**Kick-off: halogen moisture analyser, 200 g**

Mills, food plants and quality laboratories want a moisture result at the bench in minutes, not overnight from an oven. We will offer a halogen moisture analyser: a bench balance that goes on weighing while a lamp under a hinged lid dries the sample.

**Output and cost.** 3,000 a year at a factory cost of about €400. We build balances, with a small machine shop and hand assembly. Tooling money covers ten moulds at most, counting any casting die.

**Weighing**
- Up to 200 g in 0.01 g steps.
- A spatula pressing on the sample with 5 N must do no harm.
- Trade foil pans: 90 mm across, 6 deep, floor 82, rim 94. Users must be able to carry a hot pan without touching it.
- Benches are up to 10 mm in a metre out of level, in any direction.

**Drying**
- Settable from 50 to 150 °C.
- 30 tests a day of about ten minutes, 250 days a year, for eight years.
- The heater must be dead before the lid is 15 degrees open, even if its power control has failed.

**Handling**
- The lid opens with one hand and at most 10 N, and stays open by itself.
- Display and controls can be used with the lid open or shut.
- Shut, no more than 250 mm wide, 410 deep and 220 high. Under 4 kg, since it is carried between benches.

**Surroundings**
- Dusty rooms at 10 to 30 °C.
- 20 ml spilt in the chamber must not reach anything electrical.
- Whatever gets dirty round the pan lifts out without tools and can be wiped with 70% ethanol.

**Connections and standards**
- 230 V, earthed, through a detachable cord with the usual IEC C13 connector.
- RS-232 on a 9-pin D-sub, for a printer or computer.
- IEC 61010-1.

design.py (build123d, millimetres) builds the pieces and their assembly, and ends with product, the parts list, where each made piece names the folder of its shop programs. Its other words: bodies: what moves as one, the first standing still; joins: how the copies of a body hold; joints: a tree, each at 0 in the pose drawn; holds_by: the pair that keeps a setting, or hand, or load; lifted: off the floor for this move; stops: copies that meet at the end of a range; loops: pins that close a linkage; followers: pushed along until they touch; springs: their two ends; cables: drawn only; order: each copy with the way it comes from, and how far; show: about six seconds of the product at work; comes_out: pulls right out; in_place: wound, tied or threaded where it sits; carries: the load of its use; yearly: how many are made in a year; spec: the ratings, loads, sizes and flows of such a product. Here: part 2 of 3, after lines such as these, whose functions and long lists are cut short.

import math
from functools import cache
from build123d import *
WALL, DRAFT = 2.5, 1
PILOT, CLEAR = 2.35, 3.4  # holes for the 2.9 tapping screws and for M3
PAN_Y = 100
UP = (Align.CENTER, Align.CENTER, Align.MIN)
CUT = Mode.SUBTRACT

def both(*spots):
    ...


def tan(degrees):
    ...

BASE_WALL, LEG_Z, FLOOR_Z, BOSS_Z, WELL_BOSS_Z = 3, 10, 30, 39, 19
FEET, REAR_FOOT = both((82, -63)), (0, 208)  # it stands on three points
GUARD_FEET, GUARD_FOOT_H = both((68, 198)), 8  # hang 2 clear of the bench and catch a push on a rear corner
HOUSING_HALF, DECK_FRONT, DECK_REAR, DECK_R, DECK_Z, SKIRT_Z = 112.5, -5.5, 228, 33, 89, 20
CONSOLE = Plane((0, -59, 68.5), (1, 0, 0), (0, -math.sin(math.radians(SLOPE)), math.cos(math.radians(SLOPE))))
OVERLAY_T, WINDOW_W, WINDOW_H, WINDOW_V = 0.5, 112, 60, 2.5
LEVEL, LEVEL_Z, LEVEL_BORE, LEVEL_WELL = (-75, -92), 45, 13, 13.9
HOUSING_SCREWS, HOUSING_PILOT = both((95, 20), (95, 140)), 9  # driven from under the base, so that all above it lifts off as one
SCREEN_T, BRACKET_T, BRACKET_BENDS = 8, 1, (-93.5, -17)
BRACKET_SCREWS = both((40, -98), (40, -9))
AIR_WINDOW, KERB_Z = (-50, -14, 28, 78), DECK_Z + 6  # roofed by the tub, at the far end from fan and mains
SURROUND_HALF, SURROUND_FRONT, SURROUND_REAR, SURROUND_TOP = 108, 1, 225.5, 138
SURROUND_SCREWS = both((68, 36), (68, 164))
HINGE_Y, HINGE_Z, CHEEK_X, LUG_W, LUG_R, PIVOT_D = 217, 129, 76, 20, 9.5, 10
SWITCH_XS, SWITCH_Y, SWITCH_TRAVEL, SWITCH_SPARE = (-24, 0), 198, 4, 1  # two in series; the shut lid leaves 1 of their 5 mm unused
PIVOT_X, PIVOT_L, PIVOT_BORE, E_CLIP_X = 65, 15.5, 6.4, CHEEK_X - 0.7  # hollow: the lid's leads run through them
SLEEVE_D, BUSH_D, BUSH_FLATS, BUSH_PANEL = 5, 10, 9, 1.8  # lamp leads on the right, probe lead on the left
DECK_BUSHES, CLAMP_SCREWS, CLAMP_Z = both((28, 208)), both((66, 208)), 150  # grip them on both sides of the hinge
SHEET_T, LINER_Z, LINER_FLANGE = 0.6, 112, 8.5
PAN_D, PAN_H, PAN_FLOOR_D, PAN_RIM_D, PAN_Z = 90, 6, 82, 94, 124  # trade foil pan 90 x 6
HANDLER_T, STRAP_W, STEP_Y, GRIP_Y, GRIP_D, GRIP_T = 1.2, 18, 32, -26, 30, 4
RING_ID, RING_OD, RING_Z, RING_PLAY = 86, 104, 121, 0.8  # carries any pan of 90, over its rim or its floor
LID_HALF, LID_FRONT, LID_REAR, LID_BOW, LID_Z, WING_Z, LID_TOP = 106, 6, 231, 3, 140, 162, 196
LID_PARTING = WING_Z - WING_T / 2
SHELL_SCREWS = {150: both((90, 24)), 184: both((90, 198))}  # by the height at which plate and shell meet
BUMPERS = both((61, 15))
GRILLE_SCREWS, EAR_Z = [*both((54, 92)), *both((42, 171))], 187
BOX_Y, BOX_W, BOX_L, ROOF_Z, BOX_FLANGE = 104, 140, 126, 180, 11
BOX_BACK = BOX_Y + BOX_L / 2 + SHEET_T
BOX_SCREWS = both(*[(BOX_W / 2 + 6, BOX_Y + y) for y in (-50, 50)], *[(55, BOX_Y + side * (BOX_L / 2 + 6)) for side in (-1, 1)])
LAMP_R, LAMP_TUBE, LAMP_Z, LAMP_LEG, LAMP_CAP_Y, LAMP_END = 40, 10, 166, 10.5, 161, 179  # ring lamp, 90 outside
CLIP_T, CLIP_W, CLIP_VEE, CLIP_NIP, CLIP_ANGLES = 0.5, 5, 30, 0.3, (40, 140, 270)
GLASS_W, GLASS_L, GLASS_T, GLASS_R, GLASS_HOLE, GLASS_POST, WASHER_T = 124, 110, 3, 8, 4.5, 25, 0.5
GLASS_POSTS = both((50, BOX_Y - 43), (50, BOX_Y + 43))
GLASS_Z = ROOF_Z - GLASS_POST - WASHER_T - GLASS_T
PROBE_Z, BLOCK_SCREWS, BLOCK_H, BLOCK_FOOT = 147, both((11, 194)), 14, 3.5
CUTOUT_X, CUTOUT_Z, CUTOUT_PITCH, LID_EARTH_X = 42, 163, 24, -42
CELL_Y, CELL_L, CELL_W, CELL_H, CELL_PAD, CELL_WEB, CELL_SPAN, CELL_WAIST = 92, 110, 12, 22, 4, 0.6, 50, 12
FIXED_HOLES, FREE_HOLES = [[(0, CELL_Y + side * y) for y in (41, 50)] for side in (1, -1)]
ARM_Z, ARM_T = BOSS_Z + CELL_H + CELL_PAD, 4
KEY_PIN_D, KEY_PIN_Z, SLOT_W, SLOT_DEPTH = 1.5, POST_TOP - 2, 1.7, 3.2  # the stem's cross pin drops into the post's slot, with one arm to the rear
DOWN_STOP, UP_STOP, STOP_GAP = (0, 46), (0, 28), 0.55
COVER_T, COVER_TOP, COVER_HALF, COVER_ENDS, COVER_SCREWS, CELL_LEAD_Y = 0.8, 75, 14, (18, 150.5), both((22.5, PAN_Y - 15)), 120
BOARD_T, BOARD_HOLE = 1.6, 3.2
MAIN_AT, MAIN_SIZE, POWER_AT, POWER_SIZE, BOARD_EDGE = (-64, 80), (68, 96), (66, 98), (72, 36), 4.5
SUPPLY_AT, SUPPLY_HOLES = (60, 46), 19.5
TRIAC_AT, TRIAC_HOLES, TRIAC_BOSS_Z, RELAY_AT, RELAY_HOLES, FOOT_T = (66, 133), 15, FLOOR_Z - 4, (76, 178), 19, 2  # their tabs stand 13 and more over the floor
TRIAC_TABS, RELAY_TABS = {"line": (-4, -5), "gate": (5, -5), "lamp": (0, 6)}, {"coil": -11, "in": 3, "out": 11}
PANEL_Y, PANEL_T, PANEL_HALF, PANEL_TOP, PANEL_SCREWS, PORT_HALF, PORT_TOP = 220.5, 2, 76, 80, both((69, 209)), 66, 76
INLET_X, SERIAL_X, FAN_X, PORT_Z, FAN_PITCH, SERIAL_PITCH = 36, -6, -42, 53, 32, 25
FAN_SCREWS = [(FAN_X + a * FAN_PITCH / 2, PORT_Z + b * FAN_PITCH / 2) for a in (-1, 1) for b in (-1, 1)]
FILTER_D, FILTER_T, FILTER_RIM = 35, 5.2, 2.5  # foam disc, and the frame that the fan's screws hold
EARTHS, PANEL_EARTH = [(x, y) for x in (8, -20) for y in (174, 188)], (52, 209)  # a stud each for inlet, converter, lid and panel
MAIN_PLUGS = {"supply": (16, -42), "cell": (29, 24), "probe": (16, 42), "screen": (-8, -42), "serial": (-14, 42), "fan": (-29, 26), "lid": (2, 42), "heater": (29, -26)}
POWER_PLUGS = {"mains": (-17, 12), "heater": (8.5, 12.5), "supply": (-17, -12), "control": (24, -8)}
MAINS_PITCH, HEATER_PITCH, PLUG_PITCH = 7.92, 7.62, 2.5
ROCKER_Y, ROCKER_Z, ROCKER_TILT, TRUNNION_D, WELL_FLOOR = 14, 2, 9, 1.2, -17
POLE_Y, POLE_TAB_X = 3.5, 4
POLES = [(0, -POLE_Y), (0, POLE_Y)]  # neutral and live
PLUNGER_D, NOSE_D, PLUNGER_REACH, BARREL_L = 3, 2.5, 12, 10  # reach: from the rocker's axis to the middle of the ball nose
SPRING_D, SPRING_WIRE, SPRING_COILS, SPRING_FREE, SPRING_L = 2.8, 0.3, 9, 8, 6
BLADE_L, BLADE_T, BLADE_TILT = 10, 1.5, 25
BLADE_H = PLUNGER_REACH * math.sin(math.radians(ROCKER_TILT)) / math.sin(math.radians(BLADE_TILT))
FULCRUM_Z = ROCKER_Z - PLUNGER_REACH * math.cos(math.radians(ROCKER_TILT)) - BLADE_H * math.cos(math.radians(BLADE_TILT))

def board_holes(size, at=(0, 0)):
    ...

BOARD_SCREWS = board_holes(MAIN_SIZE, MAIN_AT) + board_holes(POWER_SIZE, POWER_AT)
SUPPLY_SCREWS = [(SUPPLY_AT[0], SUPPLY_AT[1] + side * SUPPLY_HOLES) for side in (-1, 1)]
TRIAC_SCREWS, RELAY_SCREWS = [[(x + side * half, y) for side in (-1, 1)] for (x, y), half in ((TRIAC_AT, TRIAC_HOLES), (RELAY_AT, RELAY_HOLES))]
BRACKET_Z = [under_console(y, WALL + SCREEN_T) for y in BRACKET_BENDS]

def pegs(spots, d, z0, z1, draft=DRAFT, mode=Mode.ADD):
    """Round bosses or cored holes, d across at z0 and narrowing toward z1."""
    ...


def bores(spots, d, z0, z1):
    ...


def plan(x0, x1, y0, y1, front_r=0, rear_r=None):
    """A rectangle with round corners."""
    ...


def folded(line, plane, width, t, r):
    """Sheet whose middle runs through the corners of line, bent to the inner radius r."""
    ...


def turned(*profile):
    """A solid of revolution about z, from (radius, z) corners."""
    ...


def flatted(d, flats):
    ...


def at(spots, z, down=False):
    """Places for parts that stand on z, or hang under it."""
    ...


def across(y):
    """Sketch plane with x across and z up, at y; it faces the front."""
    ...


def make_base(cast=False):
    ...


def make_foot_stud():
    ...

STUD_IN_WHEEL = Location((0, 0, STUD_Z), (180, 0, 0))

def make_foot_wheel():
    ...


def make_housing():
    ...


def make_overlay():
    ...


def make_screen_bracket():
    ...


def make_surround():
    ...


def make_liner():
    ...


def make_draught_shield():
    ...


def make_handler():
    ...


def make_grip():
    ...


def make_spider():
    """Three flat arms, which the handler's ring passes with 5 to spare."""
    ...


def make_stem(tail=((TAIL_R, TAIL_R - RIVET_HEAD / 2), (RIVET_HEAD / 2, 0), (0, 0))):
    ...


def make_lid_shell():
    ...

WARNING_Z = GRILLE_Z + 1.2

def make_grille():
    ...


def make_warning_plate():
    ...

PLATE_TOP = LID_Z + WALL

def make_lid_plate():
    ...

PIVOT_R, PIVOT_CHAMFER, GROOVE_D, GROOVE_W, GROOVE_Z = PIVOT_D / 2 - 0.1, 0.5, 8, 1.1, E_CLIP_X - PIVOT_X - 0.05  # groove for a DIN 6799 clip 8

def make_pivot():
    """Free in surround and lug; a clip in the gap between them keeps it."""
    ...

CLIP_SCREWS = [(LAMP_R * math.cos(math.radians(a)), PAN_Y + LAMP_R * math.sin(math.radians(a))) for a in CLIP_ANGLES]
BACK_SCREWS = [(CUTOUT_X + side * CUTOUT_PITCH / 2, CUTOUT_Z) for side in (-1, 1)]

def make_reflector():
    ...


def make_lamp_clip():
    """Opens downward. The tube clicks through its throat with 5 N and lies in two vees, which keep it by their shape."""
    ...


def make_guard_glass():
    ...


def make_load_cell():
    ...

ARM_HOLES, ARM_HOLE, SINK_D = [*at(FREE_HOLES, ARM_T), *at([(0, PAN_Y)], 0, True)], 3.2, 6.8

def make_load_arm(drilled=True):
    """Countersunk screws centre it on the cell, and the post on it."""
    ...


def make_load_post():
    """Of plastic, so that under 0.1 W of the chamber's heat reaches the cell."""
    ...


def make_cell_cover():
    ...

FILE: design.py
# Electrics
def make_rear_panel():
    t = PANEL_T
    with BuildPart() as panel:
        add(folded([(PANEL_Y - 18, WELL_BOSS_Z + t / 2), (PANEL_Y - t / 2, WELL_BOSS_Z + t / 2), (PANEL_Y - t / 2, PANEL_TOP)], Plane.YZ, 2 * PANEL_HALF, t, t))
        bores([*PANEL_SCREWS, PANEL_EARTH], CLEAR, WELL_BOSS_Z, WELL_BOSS_Z + t)
        with BuildSketch(across(PANEL_Y)):
            with Locations((INLET_X, PORT_Z)):
                RectangleRounded(47.5, 27.5, 2)  # IEC 60320 C14 inlet with fuse and switch
            with Locations((SERIAL_X, PORT_Z)):
                RectangleRounded(11.6, 19.8, 2)  # D-sub 9, fitted from outside
                SlotCenterToCenter(SERIAL_PITCH, 3.2, rotation=90)
            for z in range(-15, 16, 6):
                with Locations((FAN_X, PORT_Z + z)):
                    SlotOverall(round(2 * math.sqrt(18**2 - z**2)), 3.6)
            with Locations(*FAN_SCREWS):
                Circle(CLEAR / 2)
        extrude(amount=t, mode=CUT)
    return panel.part


def make_board(size):
    with BuildPart() as board:
        with BuildSketch():
            Rectangle(*size)
        extrude(amount=BOARD_T)
        bores(board_holes(size), BOARD_HOLE, 0, BOARD_T)
    return board.part


def make_main_board():
    return make_board(MAIN_SIZE)


def make_power_board():
    return make_board(POWER_SIZE)


# Bought parts, to their outside sizes
def make_screw(d, length, head_d=5.6, head_h=2.4):
    with BuildPart() as screw:
        Cylinder(head_d / 2, head_h, align=UP)
        fillet(screw.edges().sort_by(Axis.Z)[-1], head_h / 2)
        with BuildSketch(Plane.XY.offset(head_h)):
            Rectangle(d, 0.7)
            Rectangle(0.7, d)
        extrude(amount=-head_h / 2, mode=CUT)
        pegs([(0, 0)], d, 0, -length, 0)
    return screw.part


def make_countersunk(length):
    return turned((0, 0), (0, -length), (1.5, -length), (1.5, -1.86), (3.36, 0))


def make_nut(d, flats, height):
    with BuildPart() as nut:
        with BuildSketch():
            RegularPolygon(flats / 2, 6, major_radius=False)
            Circle(d / 2, mode=CUT)
        extrude(amount=height)
    return nut.part


def make_ring(d, bore, height):
    return turned((bore / 2, 0), (d / 2, 0), (d / 2, height), (bore / 2, height))


def make_rubber_foot(d, height):
    return turned((0, 0), (0, -height), (0.42 * d, -height), (d / 2, 0))


def make_ring_terminal(hole):
    with BuildPart() as terminal:
        with BuildSketch():
            Circle(hole / 2 + 1.8)
            Rectangle(8, 3.3, align=(Align.MIN, Align.CENTER))
            Circle(hole / 2, mode=CUT)
        extrude(amount=TAG_T)
        with Locations(Location((7, 0, 1.65), (0, 90, 0))):
            Cylinder(1.65, 6, align=UP)
    return terminal.part


def make_lock_washer(d, bore, t):
    with BuildPart() as washer:
        add(make_ring(d, bore, t))
        with Locations(Location((d / 2, 0, t / 2), (30, 0, 0))):
            Box(d * 0.75, 0.3, 4 * t, mode=CUT)
    return washer.part


def make_bushing():
    barb = -BUSH_PANEL - 0.2
    with BuildPart() as bushing:
        add(turned((0, 0), (0, -8.4), (BUSH_D / 2 - 0.9, -8.4), (BUSH_D / 2 + 0.5, barb), (BUSH_D / 2 - 0.1, barb), (BUSH_D / 2 - 0.1, 0)))
        Box(BUSH_FLATS - 0.2, 20, 20, mode=Mode.INTERSECT)
        extrude(flatted(13, BUSH_FLATS + 2.4), 5.6)
        Cylinder(SLEEVE_D / 2, 20, mode=CUT)
    return bushing.part


def make_p_clip():
    """Its screw stands at the origin."""
    reach, r = HINGE_Y - CLAMP_SCREWS[0][1], SLEEVE_D / 2
    with BuildPart() as clip:
        with BuildSketch(Plane.YZ):
            Polygon((-4.5, 0), (reach, 0), (reach, 2 * CLAMP_T), (-4.5, 2 * CLAMP_T), align=None)
            with Locations((reach, r + CLAMP_T)):
                Circle(r + CLAMP_T)
                Circle(r, mode=CUT)
        extrude(amount=4, both=True)
        bores([(0, 0)], CLEAR, 0, 2 * CLAMP_T)
    return clip.part


def make_e_clip():
    with BuildPart() as clip:
        add(make_ring(16, GROOVE_D, 1))
        Box(16, 7, 2, align=(Align.MIN, Align.CENTER, Align.CENTER), mode=CUT)
    return clip.part


def make_hole_plug():
    r = PIVOT_D / 2 - 0.1
    return turned((0, 1.2), (5.2, 1.2), (6, 0.1), (r, 0.1), (r, -3.7), (r + 0.45, -3.7), (r - 0.4, -5.5), (r - 1, -5.5), (r - 1, 0), (0, 0))


def make_pan():
    t, floor, mouth = 0.15, PAN_FLOOR_D / 2, PAN_D / 2
    return turned((0, 0), (floor, 0), (mouth, PAN_H - t), (PAN_RIM_D / 2, PAN_H - t), (PAN_RIM_D / 2, PAN_H), (mouth - t / 2, PAN_H), (floor - t / 2, t), (0, t))


def lamp_rod(d, bore=0):
    """A round section along the lamp's ring and its two legs."""
    neck = 20
    turn = math.degrees(math.acos((LAMP_LEG + neck) / (LAMP_R + neck)))
    leg = LAMP_CAP_Y - PAN_Y - (LAMP_R + neck) * math.sin(math.radians(turn))
    with BuildPart() as rod:
        with BuildLine() as path:
            edge = Line((LAMP_LEG, LAMP_CAP_Y), (LAMP_LEG, LAMP_CAP_Y - leg))
            for r, angle in ((neck, turn), (LAMP_R, -90 - turn), (LAMP_R, -90 - turn), (neck, turn)):
                edge = JernArc(edge @ 1, edge % 1, r, angle)
            Line(edge @ 1, (-LAMP_LEG, LAMP_CAP_Y))
        with BuildSketch(across(LAMP_CAP_Y)):
            with Locations((LAMP_LEG, 0)):
                Circle(d / 2)
                if bore:
                    Circle(bore / 2, mode=CUT)
        sweep(path=path.wire())
    return rod.part


def make_lamp_tube():
    return lamp_rod(LAMP_TUBE, LAMP_TUBE - 2)


def make_lamp_filament():
    return lamp_rod(4.5)


def make_probe():
    """Sheath, hexagon and M4 thread; z = 0 lies on the inside of the reflector's wall."""
    with BuildPart() as probe:
        with BuildSketch():
            RegularPolygon(3.5, 6, major_radius=False)
        extrude(amount=3)
        pegs([(0, 0)], 3, 0, 60, 0)
        pegs([(0, 0)], 4, 0, -7, 0)
    return probe.part


def make_cutout():
    with BuildPart() as cutout:
        with BuildSketch():
            SlotOverall(32, 8)
            Circle(9.7)
        extrude(amount=0.8)
        Cylinder(7.5, 13, align=UP)
        Cylinder(1.5, 17, align=UP)  # reset button
        with GridLocations(0, 10, 1, 2):
            Box(6.3, 0.8, 22, align=UP)
        bores(both((CUTOUT_PITCH / 2, 0)), CLEAR, 0, 1)
    return cutout.part


def make_terminal_block():
    """Its nuts lie on low feet, with the body's wall between them and the terminals."""
    with BuildPart() as block:
        Box(32, 16, BLOCK_FOOT, align=UP)
        Box(12.4, 16, BLOCK_H, align=UP)
        bores([(x, 0) for x, y in BLOCK_SCREWS], CLEAR, 0, BLOCK_FOOT)
        bores([(x, y) for x in (-3.2, 3.2) for y in (-4, 4)], 3.6, BLOCK_H, BLOCK_H - 4)
    return block.part


def make_lid_switch():
    with BuildPart() as switch:
        Box(14, 10, 1, align=UP)
        with Locations((0, 0, -16)):
            Box(12, 8, 16, align=UP)
            with GridLocations(6, 0, 2, 1):
                Box(0.5, 2.8, 12)
        with BuildSketch(Plane.XZ):
            Polygon((5.5, -WALL - 0.1), (6.7, -WALL - 0.1), (5.5, -9), align=None)
            mirror(about=Plane.YZ)
        extrude(amount=2, both=True)
        with Locations((0, 0, -10)):
            Box(4.1, 3.1, 11, align=UP, mode=CUT)
    return switch.part


def make_switch_pin():
    with BuildPart() as pin:
        Box(4, 3, 11, align=(Align.CENTER, Align.CENTER, Align.MAX))
        fillet(pin.edges().group_by(Axis.Z)[-1].filter_by(Axis.X), 1.2)
    return pin.part


def make_screen():
    """z = 0 lies on the console's face."""
    with BuildPart() as screen:
        with Locations((0, 0, -WALL - SCREEN_T)):
            Box(126, 72, SCREEN_T, align=UP)
            Box(WINDOW_W + 3, WINDOW_H + 3, WALL + SCREEN_T - OVERLAY_T, align=UP)
            Box(16, 8, 10)  # socket
    return screen.part


def make_level():
    with BuildPart() as level:
        Cylinder(6.5, 7, align=UP)
        with BuildSketch(Plane.XY.offset(7)):
            Circle(3)
            Circle(2.6, mode=CUT)
        extrude(amount=-0.2, mode=CUT)
    return level.part


def make_supply():
    with BuildPart() as supply:
        with Locations((0, -7, 0)):
            Box(51, 48.5, 28, align=UP)
        Box(51, 62.5, 1.5, align=UP)
        with Locations((0, 23.25, 0)):
            Box(39.6, 12, 15, align=UP)
            with GridLocations(7.62, 0, 5, 1):
                Cylinder(2.6, 17.5, align=UP)
        with Locations((0, -7, 28)):
            with GridLocations(8, 8, 4, 4):
                Cylinder(2.5, 2, mode=CUT)
        bores([(0, -SUPPLY_HOLES), (0, SUPPLY_HOLES)], 3, 0, 4)
    return supply.part


def make_triac():
    """RD91 case, insulated from its flange."""
    with BuildPart() as triac:
        with BuildSketch():
            SlotCenterToCenter(2 * TRIAC_HOLES, 10)
            Circle(13.5)
        extrude(amount=FOOT_T)
        Cylinder(11, 13, align=UP)
        for name, spot in TRIAC_TABS.items():
            with Locations(spot):
                Box(2.8 if name == "gate" else 6.3, 0.8, 24, align=UP)
        bores(both((TRIAC_HOLES, 0)), 4, 0, FOOT_T)
    return triac.part


def make_relay():
    with BuildPart() as relay:
        extrude(plan(-RELAY_HOLES - 4, RELAY_HOLES + 4, -10.5, 10.5, 4), FOOT_T, (0, 0, 1))
        Box(29, 21, 30, align=UP)
        with Locations(*[(x, y) for x in RELAY_TABS.values() for y in (-5.5, 5.5)]):
            Box(0.5, 4.8, 37, align=UP)
        bores(both((RELAY_HOLES, 0)), CLEAR, 0, FOOT_T)
    return relay.part


def make_inlet():
    """z = 0 lies on the panel's outside."""
    with BuildPart() as inlet:
        extrude(plan(-15.5, 15.5, -25.75, 25.75, 2), 3, (0, 0, 1))
        extrude(plan(-13.55, 13.55, -23.55, 23.55, 2.3), 24, (0, 0, -1))
        with BuildSketch(Plane.XY.offset(3)):
            with Locations((0, -13.5)):
                Polygon((-12.3, -8.3), (12.3, -8.3), (12.3, 3.3), (7.3, 8.3), (-7.3, 8.3), (-12.3, 3.3), align=None)
        extrude(amount=-16.5, mode=CUT)
        with Locations((-7, -15.5, -14), (7, -15.5, -14)):
            Box(2, 4, 12.5, align=UP)
        with Locations((0, -11.5, -14)):  # the earth pin makes first
            Box(2, 4, 15.5, align=UP)
        with Locations(*[(x, y, -24) for x, y in [(0, -11.5), *both((7, -15.5), (POLE_TAB_X, ROCKER_Y - POLE_Y), (POLE_TAB_X, ROCKER_Y + POLE_Y))]]):
            Box(0.8, 4.8, 16)
        with Locations((0, ROCKER_Y, WELL_FLOOR)):
            Box(19.2, 13, 3 - WELL_FLOOR, align=UP, mode=CUT)
            Box(19.2, 1, 13, align=UP)  # wall between the poles
        with Locations((0, ROCKER_Y, ROCKER_Z)):
            Cylinder(TRUNNION_D / 2 + 0.03, 15.4, rotation=(90, 0, 0), mode=CUT)
        with BuildSketch(*[across(ROCKER_Y + y) for x, y in POLES]):  # the fed tab at +x carries the blade's rest and fulcrum, the other its contact
            near, far = POLE_TAB_X - 0.4, POLE_TAB_X + 0.4
            Polygon((near, WELL_FLOOR), (far, WELL_FLOOR), *[(x, FULCRUM_Z - x * tan(BLADE_TILT)) for x in (far, near)], align=None)
            mirror(about=Plane.YZ)
            SlotCenterPoint((0, WELL_FLOOR), (0, FULCRUM_Z), 0.8)
        extrude(amount=1.5, both=True)
        with Locations(*[(0, ROCKER_Y + y + side * (BLADE_T + 1.1) / 2, WELL_FLOOR) for x, y in POLES for side in (-1, 1)]):
            Box(1.2, 1, FULCRUM_Z - WELL_FLOOR + 2, align=UP)  # cheeks keep the blade on its fulcrum
        with BuildSketch(Plane.XZ):
            Polygon((13.25, -PANEL_T - 0.1), (14.75, -PANEL_T - 0.1), (13.25, -PANEL_T - 7), align=None)
            mirror(about=Plane.YZ)
        extrude(amount=4, both=True)
        with BuildSketch(Plane.XY.offset(3)):  # fuse drawer
            Rectangle(24, 8)
            Rectangle(23, 7, mode=CUT)
        extrude(amount=-1.5, mode=CUT)
    return inlet.part


def make_rocker():
    with BuildPart() as rocker:
        with BuildSketch(Plane.XZ):
            Polygon((-8.8, 3.2), (0, 1.8), (8.8, 3.2), (8.2, -3), (-8.2, -3), align=None)
        extrude(amount=6.3, both=True)
        Cylinder(TRUNNION_D / 2, 15, rotation=(90, 0, 0))
        pegs(POLES, PLUNGER_D + 2, 0, -BARREL_L, 0)
        bores(POLES, PLUNGER_D + 0.1, 0, -BARREL_L)
    return rocker.part


def make_rocker_plunger():
    """z = 0 lies in the middle of the ball nose."""
    with BuildPart() as plunger:
        Sphere(NOSE_D / 2)
        Cylinder(0.65, PLUNGER_REACH - BARREL_L, align=UP)
        pegs([(0, 0)], PLUNGER_D, PLUNGER_REACH - BARREL_L, PLUNGER_REACH - SPRING_L, 0)
    return plunger.part


def make_contact_blade():
    """It rocks on the notch at its origin, and the plunger's nose sits in the socket above."""
    with BuildPart() as blade:
        with BuildSketch(Plane.XZ):
            Polygon((0, 0), (BLADE_L / 2, 0), (BLADE_L / 2, 1.2), (2, 1.7), (2, BLADE_H + 0.5), (0, BLADE_H + 0.5), align=None)
            mirror(about=Plane.YZ)
            Circle(0.45, mode=CUT)
            with Locations((0, BLADE_H)):
                Circle(NOSE_D / 2 + 0.02, mode=CUT)
        extrude(amount=BLADE_T / 2, both=True)
    return blade.part


def make_serial_socket():
    """z = 0 lies on the panel's outside."""
    with BuildPart() as socket:
        extrude(plan(-6.25, 6.25, -15.4, 15.4, 1), 1, (0, 0, 1))
        extrude(plan(-5.4, 5.4, -9.5, 9.5, 2), 6, (0, 0, -1))
        with BuildSketch() as shell:
            Trapezoid(17.2, 7.9, 80, rotation=90)
            fillet(shell.vertices(), 2.5)
        extrude(amount=7)
        bores([(1.42 * (-1) ** k, 1.385 * k) for k in range(-4, 5)], 1, 7, 2)
        bores([(0, -SERIAL_PITCH / 2), (0, SERIAL_PITCH / 2)], 3.1, 0, 1)
    return socket.part


def make_jack_screw():
    with BuildPart() as jack:
        add(make_nut(2.85, 4.75, 4.8))  # takes the plug's 4-40 screw
        pegs([(0, 0)], 3, 0, -8, 0)
    return jack.part


def make_fan_frame():
    with BuildPart() as frame:
        extrude(plan(-20, 20, -20, 20, 3.4), 10, (0, 0, 1))
        bores([(0, 0)], 37.4, 0, 10)
        bores(both((FAN_PITCH / 2, FAN_PITCH / 2), (FAN_PITCH / 2, -FAN_PITCH / 2)), 3.5, 0, 10)
        Cylinder(10.5, 2, align=UP)
        with PolarLocations(14.5, 3, -90):
            Box(9.5, 3.8, 2, align=UP)
    return frame.part


def make_fan_rotor():
    with BuildPart() as rotor:
        pegs([(0, 0)], 21, 2.05, 9.5, 0)
        with Locations(*[place * Location((0, 0, 6), (40, 0, 0)) for place in PolarLocations(13.5, 7).local_locations]):
            Box(8.5, 8.5, 0.8)
    return rotor.part


def make_filter_frame():
    """z = 0 lies on the panel's outside."""
    with BuildPart() as frame:
        Box(38.4, 38.4, FILTER_RIM, align=UP)
        with Locations((0, 0, 1)):
            Box(40, 40, FILTER_RIM - 1, align=UP)  # lip for the cover's hooks
        bores([(0, 0)], FILTER_D, 0, FILTER_RIM)
        bores(both((FAN_PITCH / 2, FAN_PITCH / 2), (FAN_PITCH / 2, -FAN_PITCH / 2)), CLEAR, 0, FILTER_RIM)
    return frame.part


def make_filter_cover():
    """It sits on the frame, hooks behind its lip and pulls off by hand."""
    with BuildPart() as cover:
        Box(42, 42, FILTER_T + 1.2, align=UP)
        Box(39, 39, FILTER_T, align=UP, mode=CUT)
        Box(40.2, 40.2, FILTER_RIM, align=UP, mode=CUT)
        with Locations((-20, 0, 0.2), (20, 0, 0.2)):
            Box(1.2, 8, 0.7, align=UP)
        with BuildSketch(Plane.XY.offset(FILTER_T)):
            for y in range(-15, 16, 6):
                with Locations((0, y)):
                    SlotOverall(round(2 * math.sqrt(17**2 - y**2)), 3.6)
        extrude(amount=1.2, mode=CUT)
    return cover.part


def make_chip(width, length, height):
    with BuildPart() as chip:
        Box(width, length, height, align=UP)
    return chip.part


def make_gauge_seal():
    with BuildPart() as seal:
        add(make_chip(10, 13, 0.7))
        add(make_chip(*GAUGE), mode=CUT)
    return seal.part


def on_wall(spots, y, front=False):
    """Places (x, z) on an upright wall, for parts that point to the rear or to the front."""
    return [Location((x, y, z), (90 if front else -90, 0, 0)) for x, z in spots]


SERIAL_SCREWS = [(SERIAL_X, PORT_Z + side * SERIAL_PITCH / 2) for side in (-1, 1)]
GAUGES, GAUGE = [(0, CELL_Y + side * CELL_SPAN / 2) for side in (-1, 1)], (6, 9, 0.2)
GAUGE_PLACES = at(GAUGES, BOSS_Z + CELL_H) + at(GAUGES, BOSS_Z, True)
SPAN_RESISTORS, CELL_SENSOR = [(0, CELL_Y + y) for y in (36, 43)], (0, CELL_Y + 50)  # nickel in both feeds offsets the beam's softening; the controller corrects the rest
INLET = Location((INLET_X, PANEL_Y, PORT_Z), (-90, 0, 90))
ROCKER = INLET * Location((0, ROCKER_Y, ROCKER_Z), (0, -ROCKER_TILT, 0))
SPRING_SEATS, SPRINGS, PLUNGERS = [[ROCKER * place for place in at(POLES, z)] for z in (0, -SPRING_L, -PLUNGER_REACH)]
BLADES = [INLET * Location((0, ROCKER_Y + y, FULCRUM_Z), (0, BLADE_TILT, 0)) for x, y in POLES]
FAN = Location((FAN_X, PANEL_Y - PANEL_T - 10, PORT_Z), (-90, 0, 0))
FILTER = Location((FAN_X, PANEL_Y, PORT_Z), (-90, 0, 0))
PANEL_IN, BOX_IN, BOARD_TOP, STRIP_Y = PANEL_Y - PANEL_T, BOX_BACK - SHEET_T, BOSS_Z + BOARD_T, CELL_Y + 45

LOCK_T, WAVE_T, TAG_T, CLAMP_T, FLANGE_Z = 0.8, 0.5, 0.75, 1.2, WELL_BOSS_Z + PANEL_T
LOCKED = {  # screws that heat, the lid's fall, the fan or a plug would work loose
    "panel": at([PANEL_EARTH], FLANGE_Z + TAG_T), "socket": on_wall(SERIAL_SCREWS, PANEL_Y + 1), "fan": on_wall(FAN_SCREWS, PANEL_IN - 10, True),
    "back": on_wall(BACK_SCREWS, BOX_BACK + 0.8) + on_wall([(LID_EARTH_X, CUTOUT_Z)], BOX_BACK + TAG_T), "clip": at(CLIP_SCREWS, ROOF_Z + SHEET_T),
    "post": at(GLASS_POSTS, ROOF_Z + SHEET_T), "block": at(BLOCK_SCREWS, PLATE_TOP + BLOCK_FOOT), "triac": at(TRIAC_SCREWS, FLOOR_Z + BASE_WALL + FOOT_T),
}


def on_hinge(x):
    """Places on the hinge's axis, left and right, for parts that point outward."""
    return [Location(Plane((side * x, HINGE_Y, HINGE_Z), (0, -1, 0), (side, 0, 0))) for side in (-1, 1)]


def on_washers(name):
    return [place * Pos(0, 0, LOCK_T) for place in LOCKED[name]]


if __name__ == "__main__":
    m3 = {length: make_screw(3, length) for length in (6, 8, 10, 20)}
    tapping = {length: make_screw(2.9, length, 5.5) for length in (6.5, 8, 9.5, 16)}
    lock, large_lock = make_lock_washer(6.2, 3.1, LOCK_T), make_lock_washer(7.6, 4.1, 0.9)
    nut, thin_nut, washer = make_nut(3, 5.5, 2.4), make_nut(4, 7, 2), make_ring(7, 3.2, WASHER_T)
    wheel, stud, pivot, clip, gauge = make_foot_wheel(), make_foot_stud(), make_pivot(), make_lamp_clip(), make_chip(*GAUGE)
    assembly = Compound(children=[
        make_base(),  # Base-1
        *[place * wheel for place in at(FEET, 0)],  # Foot wheel
        *[place * STUD_IN_WHEEL * stud for place in at(FEET, 0)],  # Foot stud
        Pos(*REAR_FOOT, LEG_Z) * make_rubber_foot(20, LEG_Z),  # Rear foot-1
        *[place * make_rubber_foot(20, GUARD_FOOT_H) for place in at(GUARD_FEET, LEG_Z)],  # Guard foot
        Pos(0, CELL_Y, BOSS_Z) * make_load_cell(),  # Load cell-1
        *[place * gauge for place in GAUGE_PLACES],  # Strain gauge
        *[place * make_gauge_seal() for place in GAUGE_PLACES],  # Gauge seal
        *[place * make_chip(8, 5, 0.2) for place in at(SPAN_RESISTORS, BOSS_Z + CELL_H)],  # Span resistor
        Pos(*CELL_SENSOR, BOSS_Z + CELL_H) * make_chip(4, 2, 1),  # Cell sensor-1
        Location((-CELL_W / 2, STRIP_Y, BOSS_Z + CELL_H / 2), (0, -90, 0)) * make_chip(10, 14, 0.8),  # Solder strip-1
        *[place * m3[10] for place in at(FIXED_HOLES, BOSS_Z - 4, True)],  # Cell screw
        Pos(0, 0, ARM_Z) * make_load_arm(),  # Load arm-1
        Pos(0, PAN_Y, ARM_Z + ARM_T) * make_load_post(),  # Load post-1
        *[Pos(0, 0, ARM_Z) * place * Pos(0, 0, -0.04) * make_countersunk(10) for place in ARM_HOLES],  # Arm screw
        Location((*DOWN_STOP, BOSS_Z - STOP_GAP - 12), (180, 0, 0)) * make_screw(4, 12, 8, 3.1),  # Down stop-1
        Pos(*DOWN_STOP, FLOOR_Z - 2) * thin_nut,  # Down stop nut-1
        Pos(*UP_STOP, ARM_Z + ARM_T + STOP_GAP) * make_screw(4, 40, 8, 3.1),  # Up stop-1
        Pos(*UP_STOP, BOSS_Z) * thin_nut,  # Up stop nut-1
        make_cell_cover(),  # Cell cover-1
        *[place * m3[6] for place in at(COVER_SCREWS, BOSS_Z + COVER_T)],  # Cover screw
        Pos(*MAIN_AT, BOSS_Z) * make_main_board(),  # Main board-1
        Pos(*POWER_AT, BOSS_Z) * make_power_board(),  # Power board-1
        *[place * m3[6] for place in at(BOARD_SCREWS, BOARD_TOP)],  # Board screw
        Pos(*SUPPLY_AT, FLOOR_Z + BASE_WALL) * make_supply(),  # Power supply-1
        *[place * m3[6] for place in at(SUPPLY_SCREWS, FLOOR_Z, True)],  # Supply screw
        Pos(*TRIAC_AT, FLOOR_Z + BASE_WALL) * make_triac(),  # Triac-1
        *[place * m3[8] for place in on_washers("triac")],  # Triac screw
        Pos(*RELAY_AT, WELL_BOSS_Z) * make_relay(),  # Lamp relay-1
        *[place * m3[8] for place in at(RELAY_SCREWS, WELL_BOSS_Z + FOOT_T)],  # Relay screw
        *[place * make_ring_terminal(4.3) for place in at(EARTHS, WELL_BOSS_Z)],  # Base earth tag
        *[place * large_lock for place in at(EARTHS, WELL_BOSS_Z + TAG_T)],  # Base earth washer
        *[place * make_screw(4, 8, 8, 3.1) for place in at(EARTHS, WELL_BOSS_Z + TAG_T + 0.9)],  # Earth screw
        *[place * lock for places in LOCKED.values() for place in places],  # Lock washer
        make_rear_panel(),  # Rear panel-1
        *[place * m3[8] for place in at(PANEL_SCREWS, FLANGE_Z)],  # Panel screw
        Location((*PANEL_EARTH, FLANGE_Z), (0, 0, -90)) * make_ring_terminal(3.2),  # Panel earth tag-1
        on_washers("panel")[0] * m3[8],  # Panel earth screw-1
        Pos(*PANEL_EARTH, WELL_BOSS_Z - 2.4) * nut,  # Panel earth nut-1
        INLET * make_inlet(),  # Mains inlet-1
        ROCKER * make_rocker(),  # Mains rocker-1
        *[place * make_ring(SPRING_D, SPRING_D - 2 * SPRING_WIRE, SPRING_L) for place in SPRINGS],  # Rocker spring
        *[place * make_rocker_plunger() for place in PLUNGERS],  # Rocker plunger
        *[place * make_contact_blade() for place in BLADES],  # Contact blade
        Location((SERIAL_X, PANEL_Y, PORT_Z), (-90, 0, 0)) * make_serial_socket(),  # Serial socket-1
        *[place * make_jack_screw() for place in on_washers("socket")],  # Jack screw
        *[place * nut for place in on_wall(SERIAL_SCREWS, PANEL_IN, True)],  # Socket nut
        FAN * make_fan_frame(),  # Fan frame-1
        FAN * make_fan_rotor(),  # Fan rotor-1
        *[place * m3[20] for place in on_wall(FAN_SCREWS, PANEL_Y + FILTER_RIM)],  # Fan screw
        FILTER * make_filter_frame(),  # Filter frame-1
        FILTER * make_ring(FILTER_D, 0, FILTER_T),  # Filter foam-1
        FILTER * make_filter_cover(),  # Filter cover-1
        *[place * nut for place in on_washers("fan")],  # Fan nut
        make_housing(),  # Housing-1
        *[place * tapping[16] for place in at(HOUSING_SCREWS, FLOOR_Z, True)],  # Housing screw
        CONSOLE * Pos(0, WINDOW_V) * make_screen(),  # Touchscreen-1
        make_screen_bracket(),  # Screen bracket-1
        *[place * tapping[8] for place in at(BRACKET_SCREWS[:2], BRACKET_Z[0] - BRACKET_T, True) + at(BRACKET_SCREWS[2:], BRACKET_Z[1] - BRACKET_T, True)],  # Bracket screw
        CONSOLE * Pos(0, 0, -OVERLAY_T) * make_overlay(),  # Overlay-1
        Pos(*LEVEL, LEVEL_Z) * make_level(),  # Bubble level-1
        make_surround(),  # Surround-1
        *[place * tapping[9.5] for place in at(SURROUND_SCREWS, DECK_Z + WALL)],  # Surround screw
        *[Pos(x, SWITCH_Y, SURROUND_TOP) * make_lid_switch() for x in SWITCH_XS],  # Lid switch
        *[Pos(x, SWITCH_Y, LID_Z) * make_switch_pin() for x in SWITCH_XS],  # Switch pin
        make_liner(),  # Liner-1
        Pos(0, PAN_Y, LINER_Z) * make_draught_shield(),  # Draught shield-1
        make_handler(),  # Handler-1
        make_grip(),  # Grip-1
        Pos(0, PAN_Y, PAN_Z) * make_spider(),  # Spider-1
        Pos(0, PAN_Y, PAN_Z) * make_stem(),  # Stem-1
        on_wall([(0, KEY_PIN_Z)], PAN_Y - 1.8)[0] * make_ring(KEY_PIN_D, 0.9, 6),  # Key pin-1
        Pos(0, PAN_Y, PAN_Z) * make_pan(),  # Sample pan-1
        make_lid_plate(),  # Lid plate-1
        *[place * pivot for place in on_hinge(PIVOT_X)],  # Pivot
        *[place * make_e_clip() for place in on_hinge(E_CLIP_X)],  # Pivot clip
        *[place * make_hole_plug() for place in on_hinge(CHEEK_X + 0.5 + LUG_W)],  # Lug plug
        *[place * make_rubber_foot(10, 3) for place in at(BUMPERS, SURROUND_TOP + 3)],  # Bumper
        *[place * make_bushing() for place in at(DECK_BUSHES, KERB_Z - BUSH_PANEL, True)],  # Strain relief
        *[place * make_p_clip() for place in at(CLAMP_SCREWS, CLAMP_Z)],  # Lead clamp
        *[place * tapping[8] for place in at(CLAMP_SCREWS, CLAMP_Z + 2 * CLAMP_T)],  # Clamp screw
        make_reflector(),  # Reflector-1
        *[place * tapping[6.5] for place in at(BOX_SCREWS, LID_Z - SHEET_T, True)],  # Reflector screw
        Pos(0, 0, LAMP_Z) * make_lamp_tube(),  # Lamp tube-1
        Pos(0, 0, LAMP_Z) * make_lamp_filament(),  # Lamp filament-1
        *[place * make_ring(12, 2, LAMP_END - LAMP_CAP_Y) for place in on_wall(both((LAMP_LEG, LAMP_Z)), LAMP_CAP_Y)],  # Lamp cap
        *[Location((x, y, ROOF_Z), (0, 0, angle)) * clip for (x, y), angle in zip(CLIP_SCREWS, CLIP_ANGLES)],  # Lamp clip
        *[place * m3[6] for place in at(CLIP_SCREWS, ROOF_Z - CLIP_T, True)],  # Clip screw
        *[place * nut for place in on_washers("clip")],  # Clip nut
        *[place * make_ring(6, 3, GLASS_POST) for place in at(GLASS_POSTS, ROOF_Z, True)],  # Glass post
        *[place * m3[6] for place in on_washers("post")],  # Post screw
        *[place * washer for place in at(GLASS_POSTS, GLASS_Z + GLASS_T) + at(GLASS_POSTS, GLASS_Z, True)],  # Glass washer
        Pos(0, 0, GLASS_Z) * make_guard_glass(),  # Guard glass-1
        *[place * make_ring(7, 3.2, WAVE_T) for place in at(GLASS_POSTS, GLASS_Z - WASHER_T, True)],  # Wave washer
        *[place * m3[10] for place in at(GLASS_POSTS, GLASS_Z - WASHER_T - WAVE_T, True)],  # Glass screw
        Location((0, BOX_IN, PROBE_Z), (90, 0, 0)) * make_probe(),  # Temperature probe-1
        Location((0, BOX_BACK, PROBE_Z), (-90, 0, 0)) * large_lock,  # Probe washer-1
        Location((0, BOX_BACK + 0.9, PROBE_Z), (-90, 0, 0)) * thin_nut,  # Probe nut-1
        Location((CUTOUT_X, BOX_BACK, CUTOUT_Z), (-90, 0, 0)) * make_cutout(),  # Thermal cut-out-1
        Location((LID_EARTH_X, BOX_BACK, CUTOUT_Z), (-90, 0, 0)) * make_ring_terminal(3.2),  # Lid earth tag-1
        *[place * m3[6] for place in on_washers("back")],  # Back screw
        *[place * nut for place in on_wall([*BACK_SCREWS, (LID_EARTH_X, CUTOUT_Z)], BOX_IN, True)],  # Back nut
        Pos(0, BLOCK_SCREWS[0][1], PLATE_TOP) * make_terminal_block(),  # Terminal block-1
        *[place * make_countersunk(12) for place in at(BLOCK_SCREWS, LID_Z, True)],  # Block screw
        *[place * nut for place in on_washers("block")],  # Block nut
        make_lid_shell(),  # Lid shell-1
        *[place * tapping[9.5] for z, spots in SHELL_SCREWS.items() for place in at(spots, z - WALL, True)],  # Shell screw
        make_grille(),  # Grille-1
        *[place * tapping[8] for place in at(GRILLE_SCREWS, EAR_Z - 1.5, True)],  # Grille screw
        Pos(0, 0, WARNING_Z) * make_warning_plate(),  # Warning plate-1
    ])


def made(name, material, finish, **more):
    return {name: {"folder": name.lower().replace(" ", "_"), "material": material, "finish": finish, **more}}


def unit(name, bought, material, finish, grams, **more):
    return {name: {"bought": bought, "material": material, "finish": finish, "grams": grams, **more}}


def standard(bought, *names):
    return {name: {"bought": bought, "finish": "stainless steel"} for name in names}

def thread(d, pitch, start, end, male=False):
    return {"male": male, "d": d, "pitch": pitch, "from": start, "to": end}


def wire(d, colour, *points):
    """A lead through points of the frame; those with a fourth word lie on that body."""
    spots = [Vector(p[:3]) for p in points]
    ways = [(spots[min(k + 1, len(spots) - 1)] - spots[max(k - 1, 0)]).normalized() for k in range(len(spots))]
    return {"d": d, "finish": f"{colour} silicone", "through": [[(*p, "frame")[3], list(p[:3]), list(way)] for p, way in zip(points, ways)]}


def main_plug(name, dx=0, dy=0):
    x, y = MAIN_AT[0] + MAIN_PLUGS[name][0] + dx * PLUG_PITCH / 2, MAIN_AT[1] + MAIN_PLUGS[name][1] + dy * PLUG_PITCH / 2
    return [(x, y, BOARD_TOP), (x, y, BOARD_TOP + 14)]


def power_plug(name, pole=0, pitch=MAINS_PITCH / 2):
    x, y = POWER_AT[0] + POWER_PLUGS[name][0] + pole * pitch, POWER_AT[1] + POWER_PLUGS[name][1]
    return [(x, y, BOARD_TOP), (x, y, BOARD_TOP + 24)]


def supply_screw(k):
    x, y = SUPPLY_AT[0] + k * 7.62, SUPPLY_AT[1] + 23.25
    return [(x, y, FLOOR_Z + BASE_WALL + 17.5), (x, y + 2, FLOOR_Z + BASE_WALL + 28)]


def heater_plug(pole):
    foot, top = power_plug("heater", ("neutral", "line", "gate", "lamp").index(pole) - 1.5, HEATER_PITCH)
    return [foot, top, (top[0], top[1] + 2, top[2] + 8)]


def triac_tab(name):
    return [(TRIAC_AT[0] + TRIAC_TABS[name][0], TRIAC_AT[1] + TRIAC_TABS[name][1], FLOOR_Z + BASE_WALL + z) for z in (24, 36)]


def relay_tab(name, side):
    return [(RELAY_AT[0] + RELAY_TABS[name], RELAY_AT[1] + 5.5 * side, WELL_BOSS_Z + z) for z in (37, 49)]


def inlet_tab(x, y, out=10):
    return [tuple((INLET * Pos(x, y, z)).position) for z in (-32, -32 - out)]


def in_lid(*points):
    return [(*p, "lid") for p in points]


def over_hinge(side, dy=0):
    """Up through the deck's grip, along the hinge's axis, where the lid only twists it, through pivot and lug, and into the lid's clamp."""
    (x, deck), lug, clamped = DECK_BUSHES[1], CHEEK_X + 0.5 + LUG_W / 2, CLAMP_Z + CLAMP_T + SLEEVE_D / 2
    fixed = [(x, deck - 14, 76), (x, deck, KERB_Z - 12), (x, deck, KERB_Z - 4), (x, deck, KERB_Z + 8), (x + 3, deck + 4, 117), (x + 12, HINGE_Y, HINGE_Z - 2), (PIVOT_X - 12, HINGE_Y, HINGE_Z), (PIVOT_X - 2, HINGE_Y, HINGE_Z)]
    moving = [(PIVOT_X + PIVOT_L - 2, HINGE_Z), (lug - 1.5, HINGE_Z + 2.5), (lug + 0.5, LID_Z - 1), (lug - 2, clamped - 5), (lug - 11, clamped), (CLAMP_SCREWS[1][0] - 6, clamped)]
    return [(side * x, y + dy, z) for x, y, z in fixed] + in_lid(*[(side * x, HINGE_Y + dy, z) for x, z in moving])


def copies(name, count):
    return [f"{name}-{k + 1}" for k in range(count)]


def washers(name):
    owners = [key for key, places in LOCKED.items() for place in places]
    return [f"Lock washer-{k + 1}" for k, owner in enumerate(owners) if owner == name]


def put(names, way=(0, 0, 1), travel=70, **more):
    return {"put": [names] if isinstance(names, str) else names, "from": list(way), "travel": travel, **more}


def group(name, *steps):
    return {"group": name, "steps": list(steps)}


def lifts_out(name, *first):
    above = {other: CARRIED_OFF[other] for other in first}
    return {"name": name, "type": "slide", "on": "frame", "moves": name, "at": [0, PAN_Y, PAN_Z], "axis": [0, 0, 1], "range": [0, CARRIED_OFF[name]], "loose": True, "after": {"lid": LID_OPEN, **above}}


def act(name, joint, start, end, grip, place, by, curve):
    return {"act": name, "joint": joint, "from": start, "to": end, "grip": grip, "at": list(place), "hold": "Base-1", "by": by, "curve": curve, "source": "worked"}


LID_OPEN = 99  # the lid's rear edge meets the surround
WING, LID_CURVE = (108, 10, LID_PARTING), [[0, 3.7], [30, 2.5], [70, 0], [LID_OPEN, -1.9]]  # newtons at the wing: the lid's weight, which passes the hinge at 70 degrees
ROCKER_CURVE = [[0, 2.8], [4.5, 1.8], [9, 0.5], [11, 0], [13.5, -0.7], [18, -2]]  # newtons at the finger: past dead centre the springs snap it home
CATCH = round(PAN_Z + PAN_H * (RING_ID - PAN_FLOOR_D) / (PAN_D - PAN_FLOOR_D) - RING_Z - HANDLER_T, 1)  # the handler's lift when its ring takes the pan
CARRIED_OFF = {"pan": 290, "handler": 280, "support": 270, "shield": 240}  # lifted clear of the lid's swing
DOWN, REAR, FRONT = (0, 0, -1), (0, 1, 0), (0, -1, 0)
INLET_BOND, PANEL_BOND, SUPPLY_BOND, LID_BOND = [(x + 13, y, WELL_BOSS_Z + 1.65) for x, y in EARTHS]
LID_TAG, PANEL_TAG = (LID_EARTH_X + 13, BOX_BACK + 1.65, CUTOUT_Z), (PANEL_EARTH[0], PANEL_EARTH[1] - 13, FLANGE_Z + 1.65)
BLOCK_Y, BLOCK_Z = BLOCK_SCREWS[0][1], PLATE_TOP + BLOCK_H / 2
LAMP_SWING = 17  # about its caps, until it is out of its clips
LID_STEPS = [
    {"put": ["Lid plate-1"]}, put(copies("Bumper", 2), DOWN), put(copies("Lead clamp", 2)), put(copies("Clamp screw", 2)), put("Reflector-1", DOWN), put(copies("Reflector screw", 8), DOWN),
    put("Thermal cut-out-1", REAR, 8), put("Lid earth tag-1", REAR, 8), put(washers("back"), REAR, 8), put(copies("Back screw", 3), REAR, 10), put(copies("Back nut", 3), FRONT, 10),
    put(copies("Lamp clip", 3), DOWN), put(copies("Clip screw", 3), DOWN), put(washers("clip")), put(copies("Clip nut", 3)),
    {"put": ["Lamp tube-1", "Lamp filament-1", *copies("Lamp cap", 2)], "turn": {"at": [0, BOX_BACK, LAMP_Z], "axis": [1, 0, 0], "angle": LAMP_SWING}, "path": [[0, -14, -14 * tan(LAMP_SWING)], [0, 0, -60]]},
    put(copies("Glass post", 4), DOWN), put(washers("post")), put(copies("Post screw", 4)), put(copies("Glass washer", 4), DOWN), put("Guard glass-1", DOWN),
    put(copies("Glass washer", 8)[4:], DOWN), put(copies("Wave washer", 4), DOWN), put(copies("Glass screw", 4), DOWN),
    put("Temperature probe-1", FRONT, 12), put("Probe washer-1", REAR, 10), put("Probe nut-1", REAR, 10),
    put("Terminal block-1"), put(copies("Block screw", 2), DOWN), put(washers("block")), put(copies("Block nut", 2)),
    group("shell", {"put": ["Lid shell-1"]}, put("Grille-1", DOWN), put(copies("Grille screw", 4), DOWN), put("Warning plate-1")),
    put("@shell"), put(copies("Shell screw", 4), DOWN),
]


def pieces_of(steps):
    return [name for step in steps for name in step.get("put") or pieces_of(step["steps"]) if name[0] != "@"]


LID = pieces_of(LID_STEPS) + copies("Lug plug", 2)
STAINLESS, WHITE = "stainless steel 304", "#ecebe6 plastic"
LAMP, LARGE_LOCK = "ring halogen lamp 90 mm, 230 V 400 W", "spring lock washer M4, DIN 127 B, 4.1 x 7.6 x 0.9"
ROCKER_SPRING = f"compression springs, wire {SPRING_WIRE}, outer {SPRING_D}, free length {SPRING_FREE}, {SPRING_COILS} active coils, 0.58 N/mm"
MAINS_INLET = f"IEC appliance inlet with fuse, C14, 10 A, snap-in, 2 mm, and two-pole rocker switch, 3 N, on {ROCKER_SPRING}"  # its drawer holds a 5 x 20 fuse, 4 A slow
FAN_FILTER = "clip-on filter for 40 mm fans: frame, cover and washable flame-retardant foam, 45 pores per inch"
AXIAL_FAN, DOOR_SWITCH = "axial fan 40 x 40 x 10, 5 V, 11 m3/h", "snap-in door switch, push to make, 30 V 0.5 A, 5 mm travel, 1 N"

product = {
    "name": "Halogen moisture analyser, 200 g",
    "yearly": 3000,
    "pieces": {
        **made("Base", "aluminium A380", "#8c8c8a paint", threads=[thread(4, 0.7, [*DOWN_STOP, FLOOR_Z], [*DOWN_STOP, BOSS_Z - 3]), thread(4, 0.7, [*UP_STOP, FLOOR_Z], [*UP_STOP, BOSS_Z])]),
        **made("Foot wheel", "PA6-GF30", "black plastic"),
        **made("Load cell", "aluminium 7075-T6", "aluminium"),
        **made("Load arm", "aluminium 5052-H32", "aluminium"),
        **made("Load post", "PEEK", "#b9a98c plastic"),
        **made("Cell cover", "galvanised steel DX51D", "zinc steel"),
        **made("Main board", "FR4", "green"),
        **made("Power board", "FR4", "green"),
        **made("Rear panel", "aluminium 5052-H32", "aluminium"),
        **made("Housing", "PC-ABS V0", WHITE),
        **made("Screen bracket", "galvanised steel DX51D", "zinc steel"),
        **made("Overlay", "PET", "#1c1c1c plastic"),
        **made("Surround", "PBT-GF30 V0", WHITE),
        **made("Liner", STAINLESS, "stainless steel"),
        **made("Draught shield", STAINLESS, "stainless steel"),
        **made("Handler", STAINLESS, "stainless steel"),
        **made("Grip", "PA6-GF30", "black plastic"),
        **made("Spider", STAINLESS, "stainless steel"),
        **made("Stem", STAINLESS, "stainless steel", set=True),
        **made("Lid plate", "PPS-GF40", "#e9e4cb plastic"),
        **made("Pivot", "stainless steel 303", "stainless steel"),
        **made("Reflector", STAINLESS, "polished stainless steel"),
        **made("Lamp clip", "stainless spring steel 301", "stainless steel", flexible=True),
        **made("Guard glass", "borosilicate glass 3.3", "clear"),
        **made("Lid shell", "PBT-GF30 V0", WHITE),
        **made("Grille", "PPS-GF40", "#666664 plastic"),
        **made("Warning plate", "PET", "#e6df35 plastic"),
        **standard("ISO4017 M6x20", "Foot stud"),
        **standard("ISO7045 M3x6", "Supply screw", "Cover screw", "Board screw", "Clip screw", "Post screw", "Back screw"),
        **standard("ISO7045 M3x8", "Panel screw", "Panel earth screw", "Triac screw", "Relay screw"),
        **standard("ISO7045 M3x10", "Cell screw", "Glass screw"),
        **standard("ISO7045 M3x20", "Fan screw"),
        **standard("ISO7045 M4x40", "Up stop"),
        **standard("ISO7045 M4x8", "Earth screw"),
        **standard("ISO7045 M4x12", "Down stop"),
        **standard("ISO10642 M3x10", "Arm screw"),
        **standard("ISO10642 M3x12", "Block screw"),
        **standard("TAPPING 2.9x6.5", "Reflector screw"),
        **standard("TAPPING 2.9x8", "Bracket screw", "Grille screw", "Clamp screw"),
        **standard("TAPPING 2.9x9.5", "Surround screw", "Shell screw"),
        **standard("TAPPING 2.9x16", "Housing screw"),
        **standard("DIN6799 8", "Pivot clip"),
        **standard("ISO4032 M3", "Socket nut", "Fan nut", "Clip nut", "Back nut", "Block nut", "Panel earth nut"),
        **standard("DIN137 M3", "Wave washer"),
        **standard("ISO4035 M4", "Up stop nut", "Down stop nut", "Probe nut"),
        "Rear foot": {"bought": "FOOT 20x10", "finish": "black rubber"},
        "Guard foot": {"bought": "FOOT 20x8", "finish": "black rubber"},
        "Bumper": {"bought": "FOOT 10x3", "finish": "black rubber"},
        **unit("Strain gauge", "foil strain gauge 350 ohm, 9 x 6", "polyimide", "#b06a20 plastic", 0.02),
        **unit("Gauge seal", "neutral silicone sealant for strain gauges", "silicone", "white silicone", 0.1),
        **unit("Span resistor", "bondable nickel foil compensation resistor, 16 ohm", "polyimide", "#b06a20 plastic", 0.02),
        **unit("Cell sensor", "Pt1000 thin-film temperature sensor, 4 x 2", "alumina ceramic", "white ceramic", 0.03),
        **unit("Solder strip", "bondable solder terminal strip, 8 pads", "FR4", "#b06a20 plastic", 0.3),
        **unit("Key pin", "slotted spring pin ISO 8752 1.5 x 6, stainless", "stainless steel", "stainless steel", 0.05),
        **unit("Power supply", "cased mains converter 85-264 V to 5 V 3 A, 15 W", "aluminium", "aluminium", 130, threads=[thread(3, 0.5, [0, y, 0], [0, y, 4]) for y in (-SUPPLY_HOLES, SUPPLY_HOLES)]),
        **unit("Triac", "insulated triac BTA25-600, RD91, tabs for sleeved push-on terminals", "epoxy", "black plastic", 20),
        **unit("Lamp relay", "flange relay, 2 make contacts 250 V 10 A, coil 5 V 0.4 W with diode, 4 kV, tabs for sleeved push-on terminals", "PC", "dark grey plastic", 35),
        **unit("Base earth tag", "bare crimp ring terminal M4", "copper", "tin", 0.6),
        **unit("Lid earth tag", "bare crimp ring terminal M3", "copper", "tin", 0.5),
        **unit("Panel earth tag", "bare crimp ring terminal M3", "copper", "tin", 0.5),
        **unit("Base earth washer", LARGE_LOCK, "stainless steel", "stainless steel", 0.19),
        **unit("Probe washer", LARGE_LOCK, "stainless steel", "stainless steel", 0.19),
        **unit("Lock washer", "spring lock washer M3, DIN 127 B, 3.1 x 6.2 x 0.8", "stainless steel", "stainless steel", 0.11),
        **unit("Jack screw", "D-sub jack screw, 4-40 socket, M3 x 8 stud", "brass", "nickel", 0.9, threads=[thread(3, 0.5, [0, 0, 0], [0, 0, -8], True)]),
        **unit("Strain relief", "snap-in nylon cord grip for 5 mm leads, 10 mm hole with flats", "PA6", "black plastic", 1),
        **unit("Lead clamp", "heat-stabilised nylon P-clip 5 mm, 8 wide, M3", "PA6", "black plastic", 0.5),
        **unit("Lug plug", "snap-in nylon hole plug, hole 10, walls to 3.6", "PA6", "#e9e4cb plastic", 0.3),
        **unit("Mains inlet", MAINS_INLET, "PA6", "black plastic", 27),
        **unit("Mains rocker", MAINS_INLET, "PC", "red plastic", 1.5),
        **unit("Rocker spring", MAINS_INLET, "spring steel", "steel", 0.05),
        **unit("Rocker plunger", MAINS_INLET, "PBT-GF30 V0", "white plastic", 0.06),
        **unit("Contact blade", MAINS_INLET, "copper", "silver", 0.3),
        **unit("Serial socket", "D-sub 9 socket, solder cups", "steel", "nickel", 6),
        **unit("Fan frame", AXIAL_FAN, "PBT", "black plastic", 10),
        **unit("Fan rotor", AXIAL_FAN, "PBT", "dark grey plastic", 7),
        **unit("Filter frame", FAN_FILTER, "PBT", "black plastic", 2),
        **unit("Filter foam", FAN_FILTER, "polyurethane foam", "dark grey plastic", 0.2),
        **unit("Filter cover", FAN_FILTER, "PBT", "black plastic", 3),
        **unit("Touchscreen", "5 inch TFT touch display module, serial, 5 V 2 W", "glass", "#05070c plastic", 130),
        **unit("Bubble level", "round bubble level 13 x 7", "acrylic", "#c8d0b4 plastic", 1),
        **unit("Lid switch", DOOR_SWITCH, "PBT", WHITE, 3),
        **unit("Switch pin", DOOR_SWITCH, "PBT", WHITE, 0.2),
        **unit("Sample pan", "aluminium foil sample pan 90 x 6", "aluminium", "aluminium", 3, prop=True),
        **unit("Lamp tube", LAMP, "quartz glass", "clear", 18),
        **unit("Lamp filament", LAMP, "tungsten", "#ffa838", 2),
        **unit("Lamp cap", LAMP, "steatite ceramic", "white ceramic", 4),
        **unit("Glass post", "aluminium round spacer M3 x 25, threaded, outside 6", "aluminium", "aluminium", 1.5, threads=[thread(3, 0.5, [0, 0, 0], [0, 0, GLASS_POST])]),
        **unit("Glass washer", "ptfe washer M3, 3.2 x 7 x 0.5", "PTFE", "white plastic", 0.03),
        **unit("Temperature probe", "Pt1000 temperature sensor probe 3 x 60, M4, 400 C", "stainless steel", "stainless steel", 5, threads=[thread(4, 0.7, [0, 0, 0], [0, 0, -7], True)]),
        **unit("Thermal cut-out", "ceramic bimetal thermal cut-out, hand reset, 240 C, 250 V 10 A", "steatite ceramic", "white ceramic", 8),
        **unit("Terminal block", "porcelain terminal block with feet, 2 poles, 250 V 10 A", "porcelain", "white ceramic", 11),
    },
    "bodies": {
        "frame": ["Base-1"],
        "lid": LID,
        **{f"switch pin {k}": [f"Switch pin-{k}"] for k in (1, 2)},
        "handler": ["Handler-1", "Grip-1"],
        "pan": ["Sample pan-1"],
        "support": ["Spider-1", "Stem-1", "Key pin-1"],
        "shield": ["Draught shield-1"],
        "left foot": ["Foot wheel-1", "Foot stud-1"],
        "right foot": ["Foot wheel-2", "Foot stud-2"],
        "rocker": ["Mains rocker-1", *copies("Rocker spring", 2)],
        **{f"plunger {k}": [f"Rocker plunger-{k}"] for k in (1, 2)},
        **{f"blade {k}": [f"Contact blade-{k}"] for k in (1, 2)},
        "fan": ["Fan rotor-1"],
    },
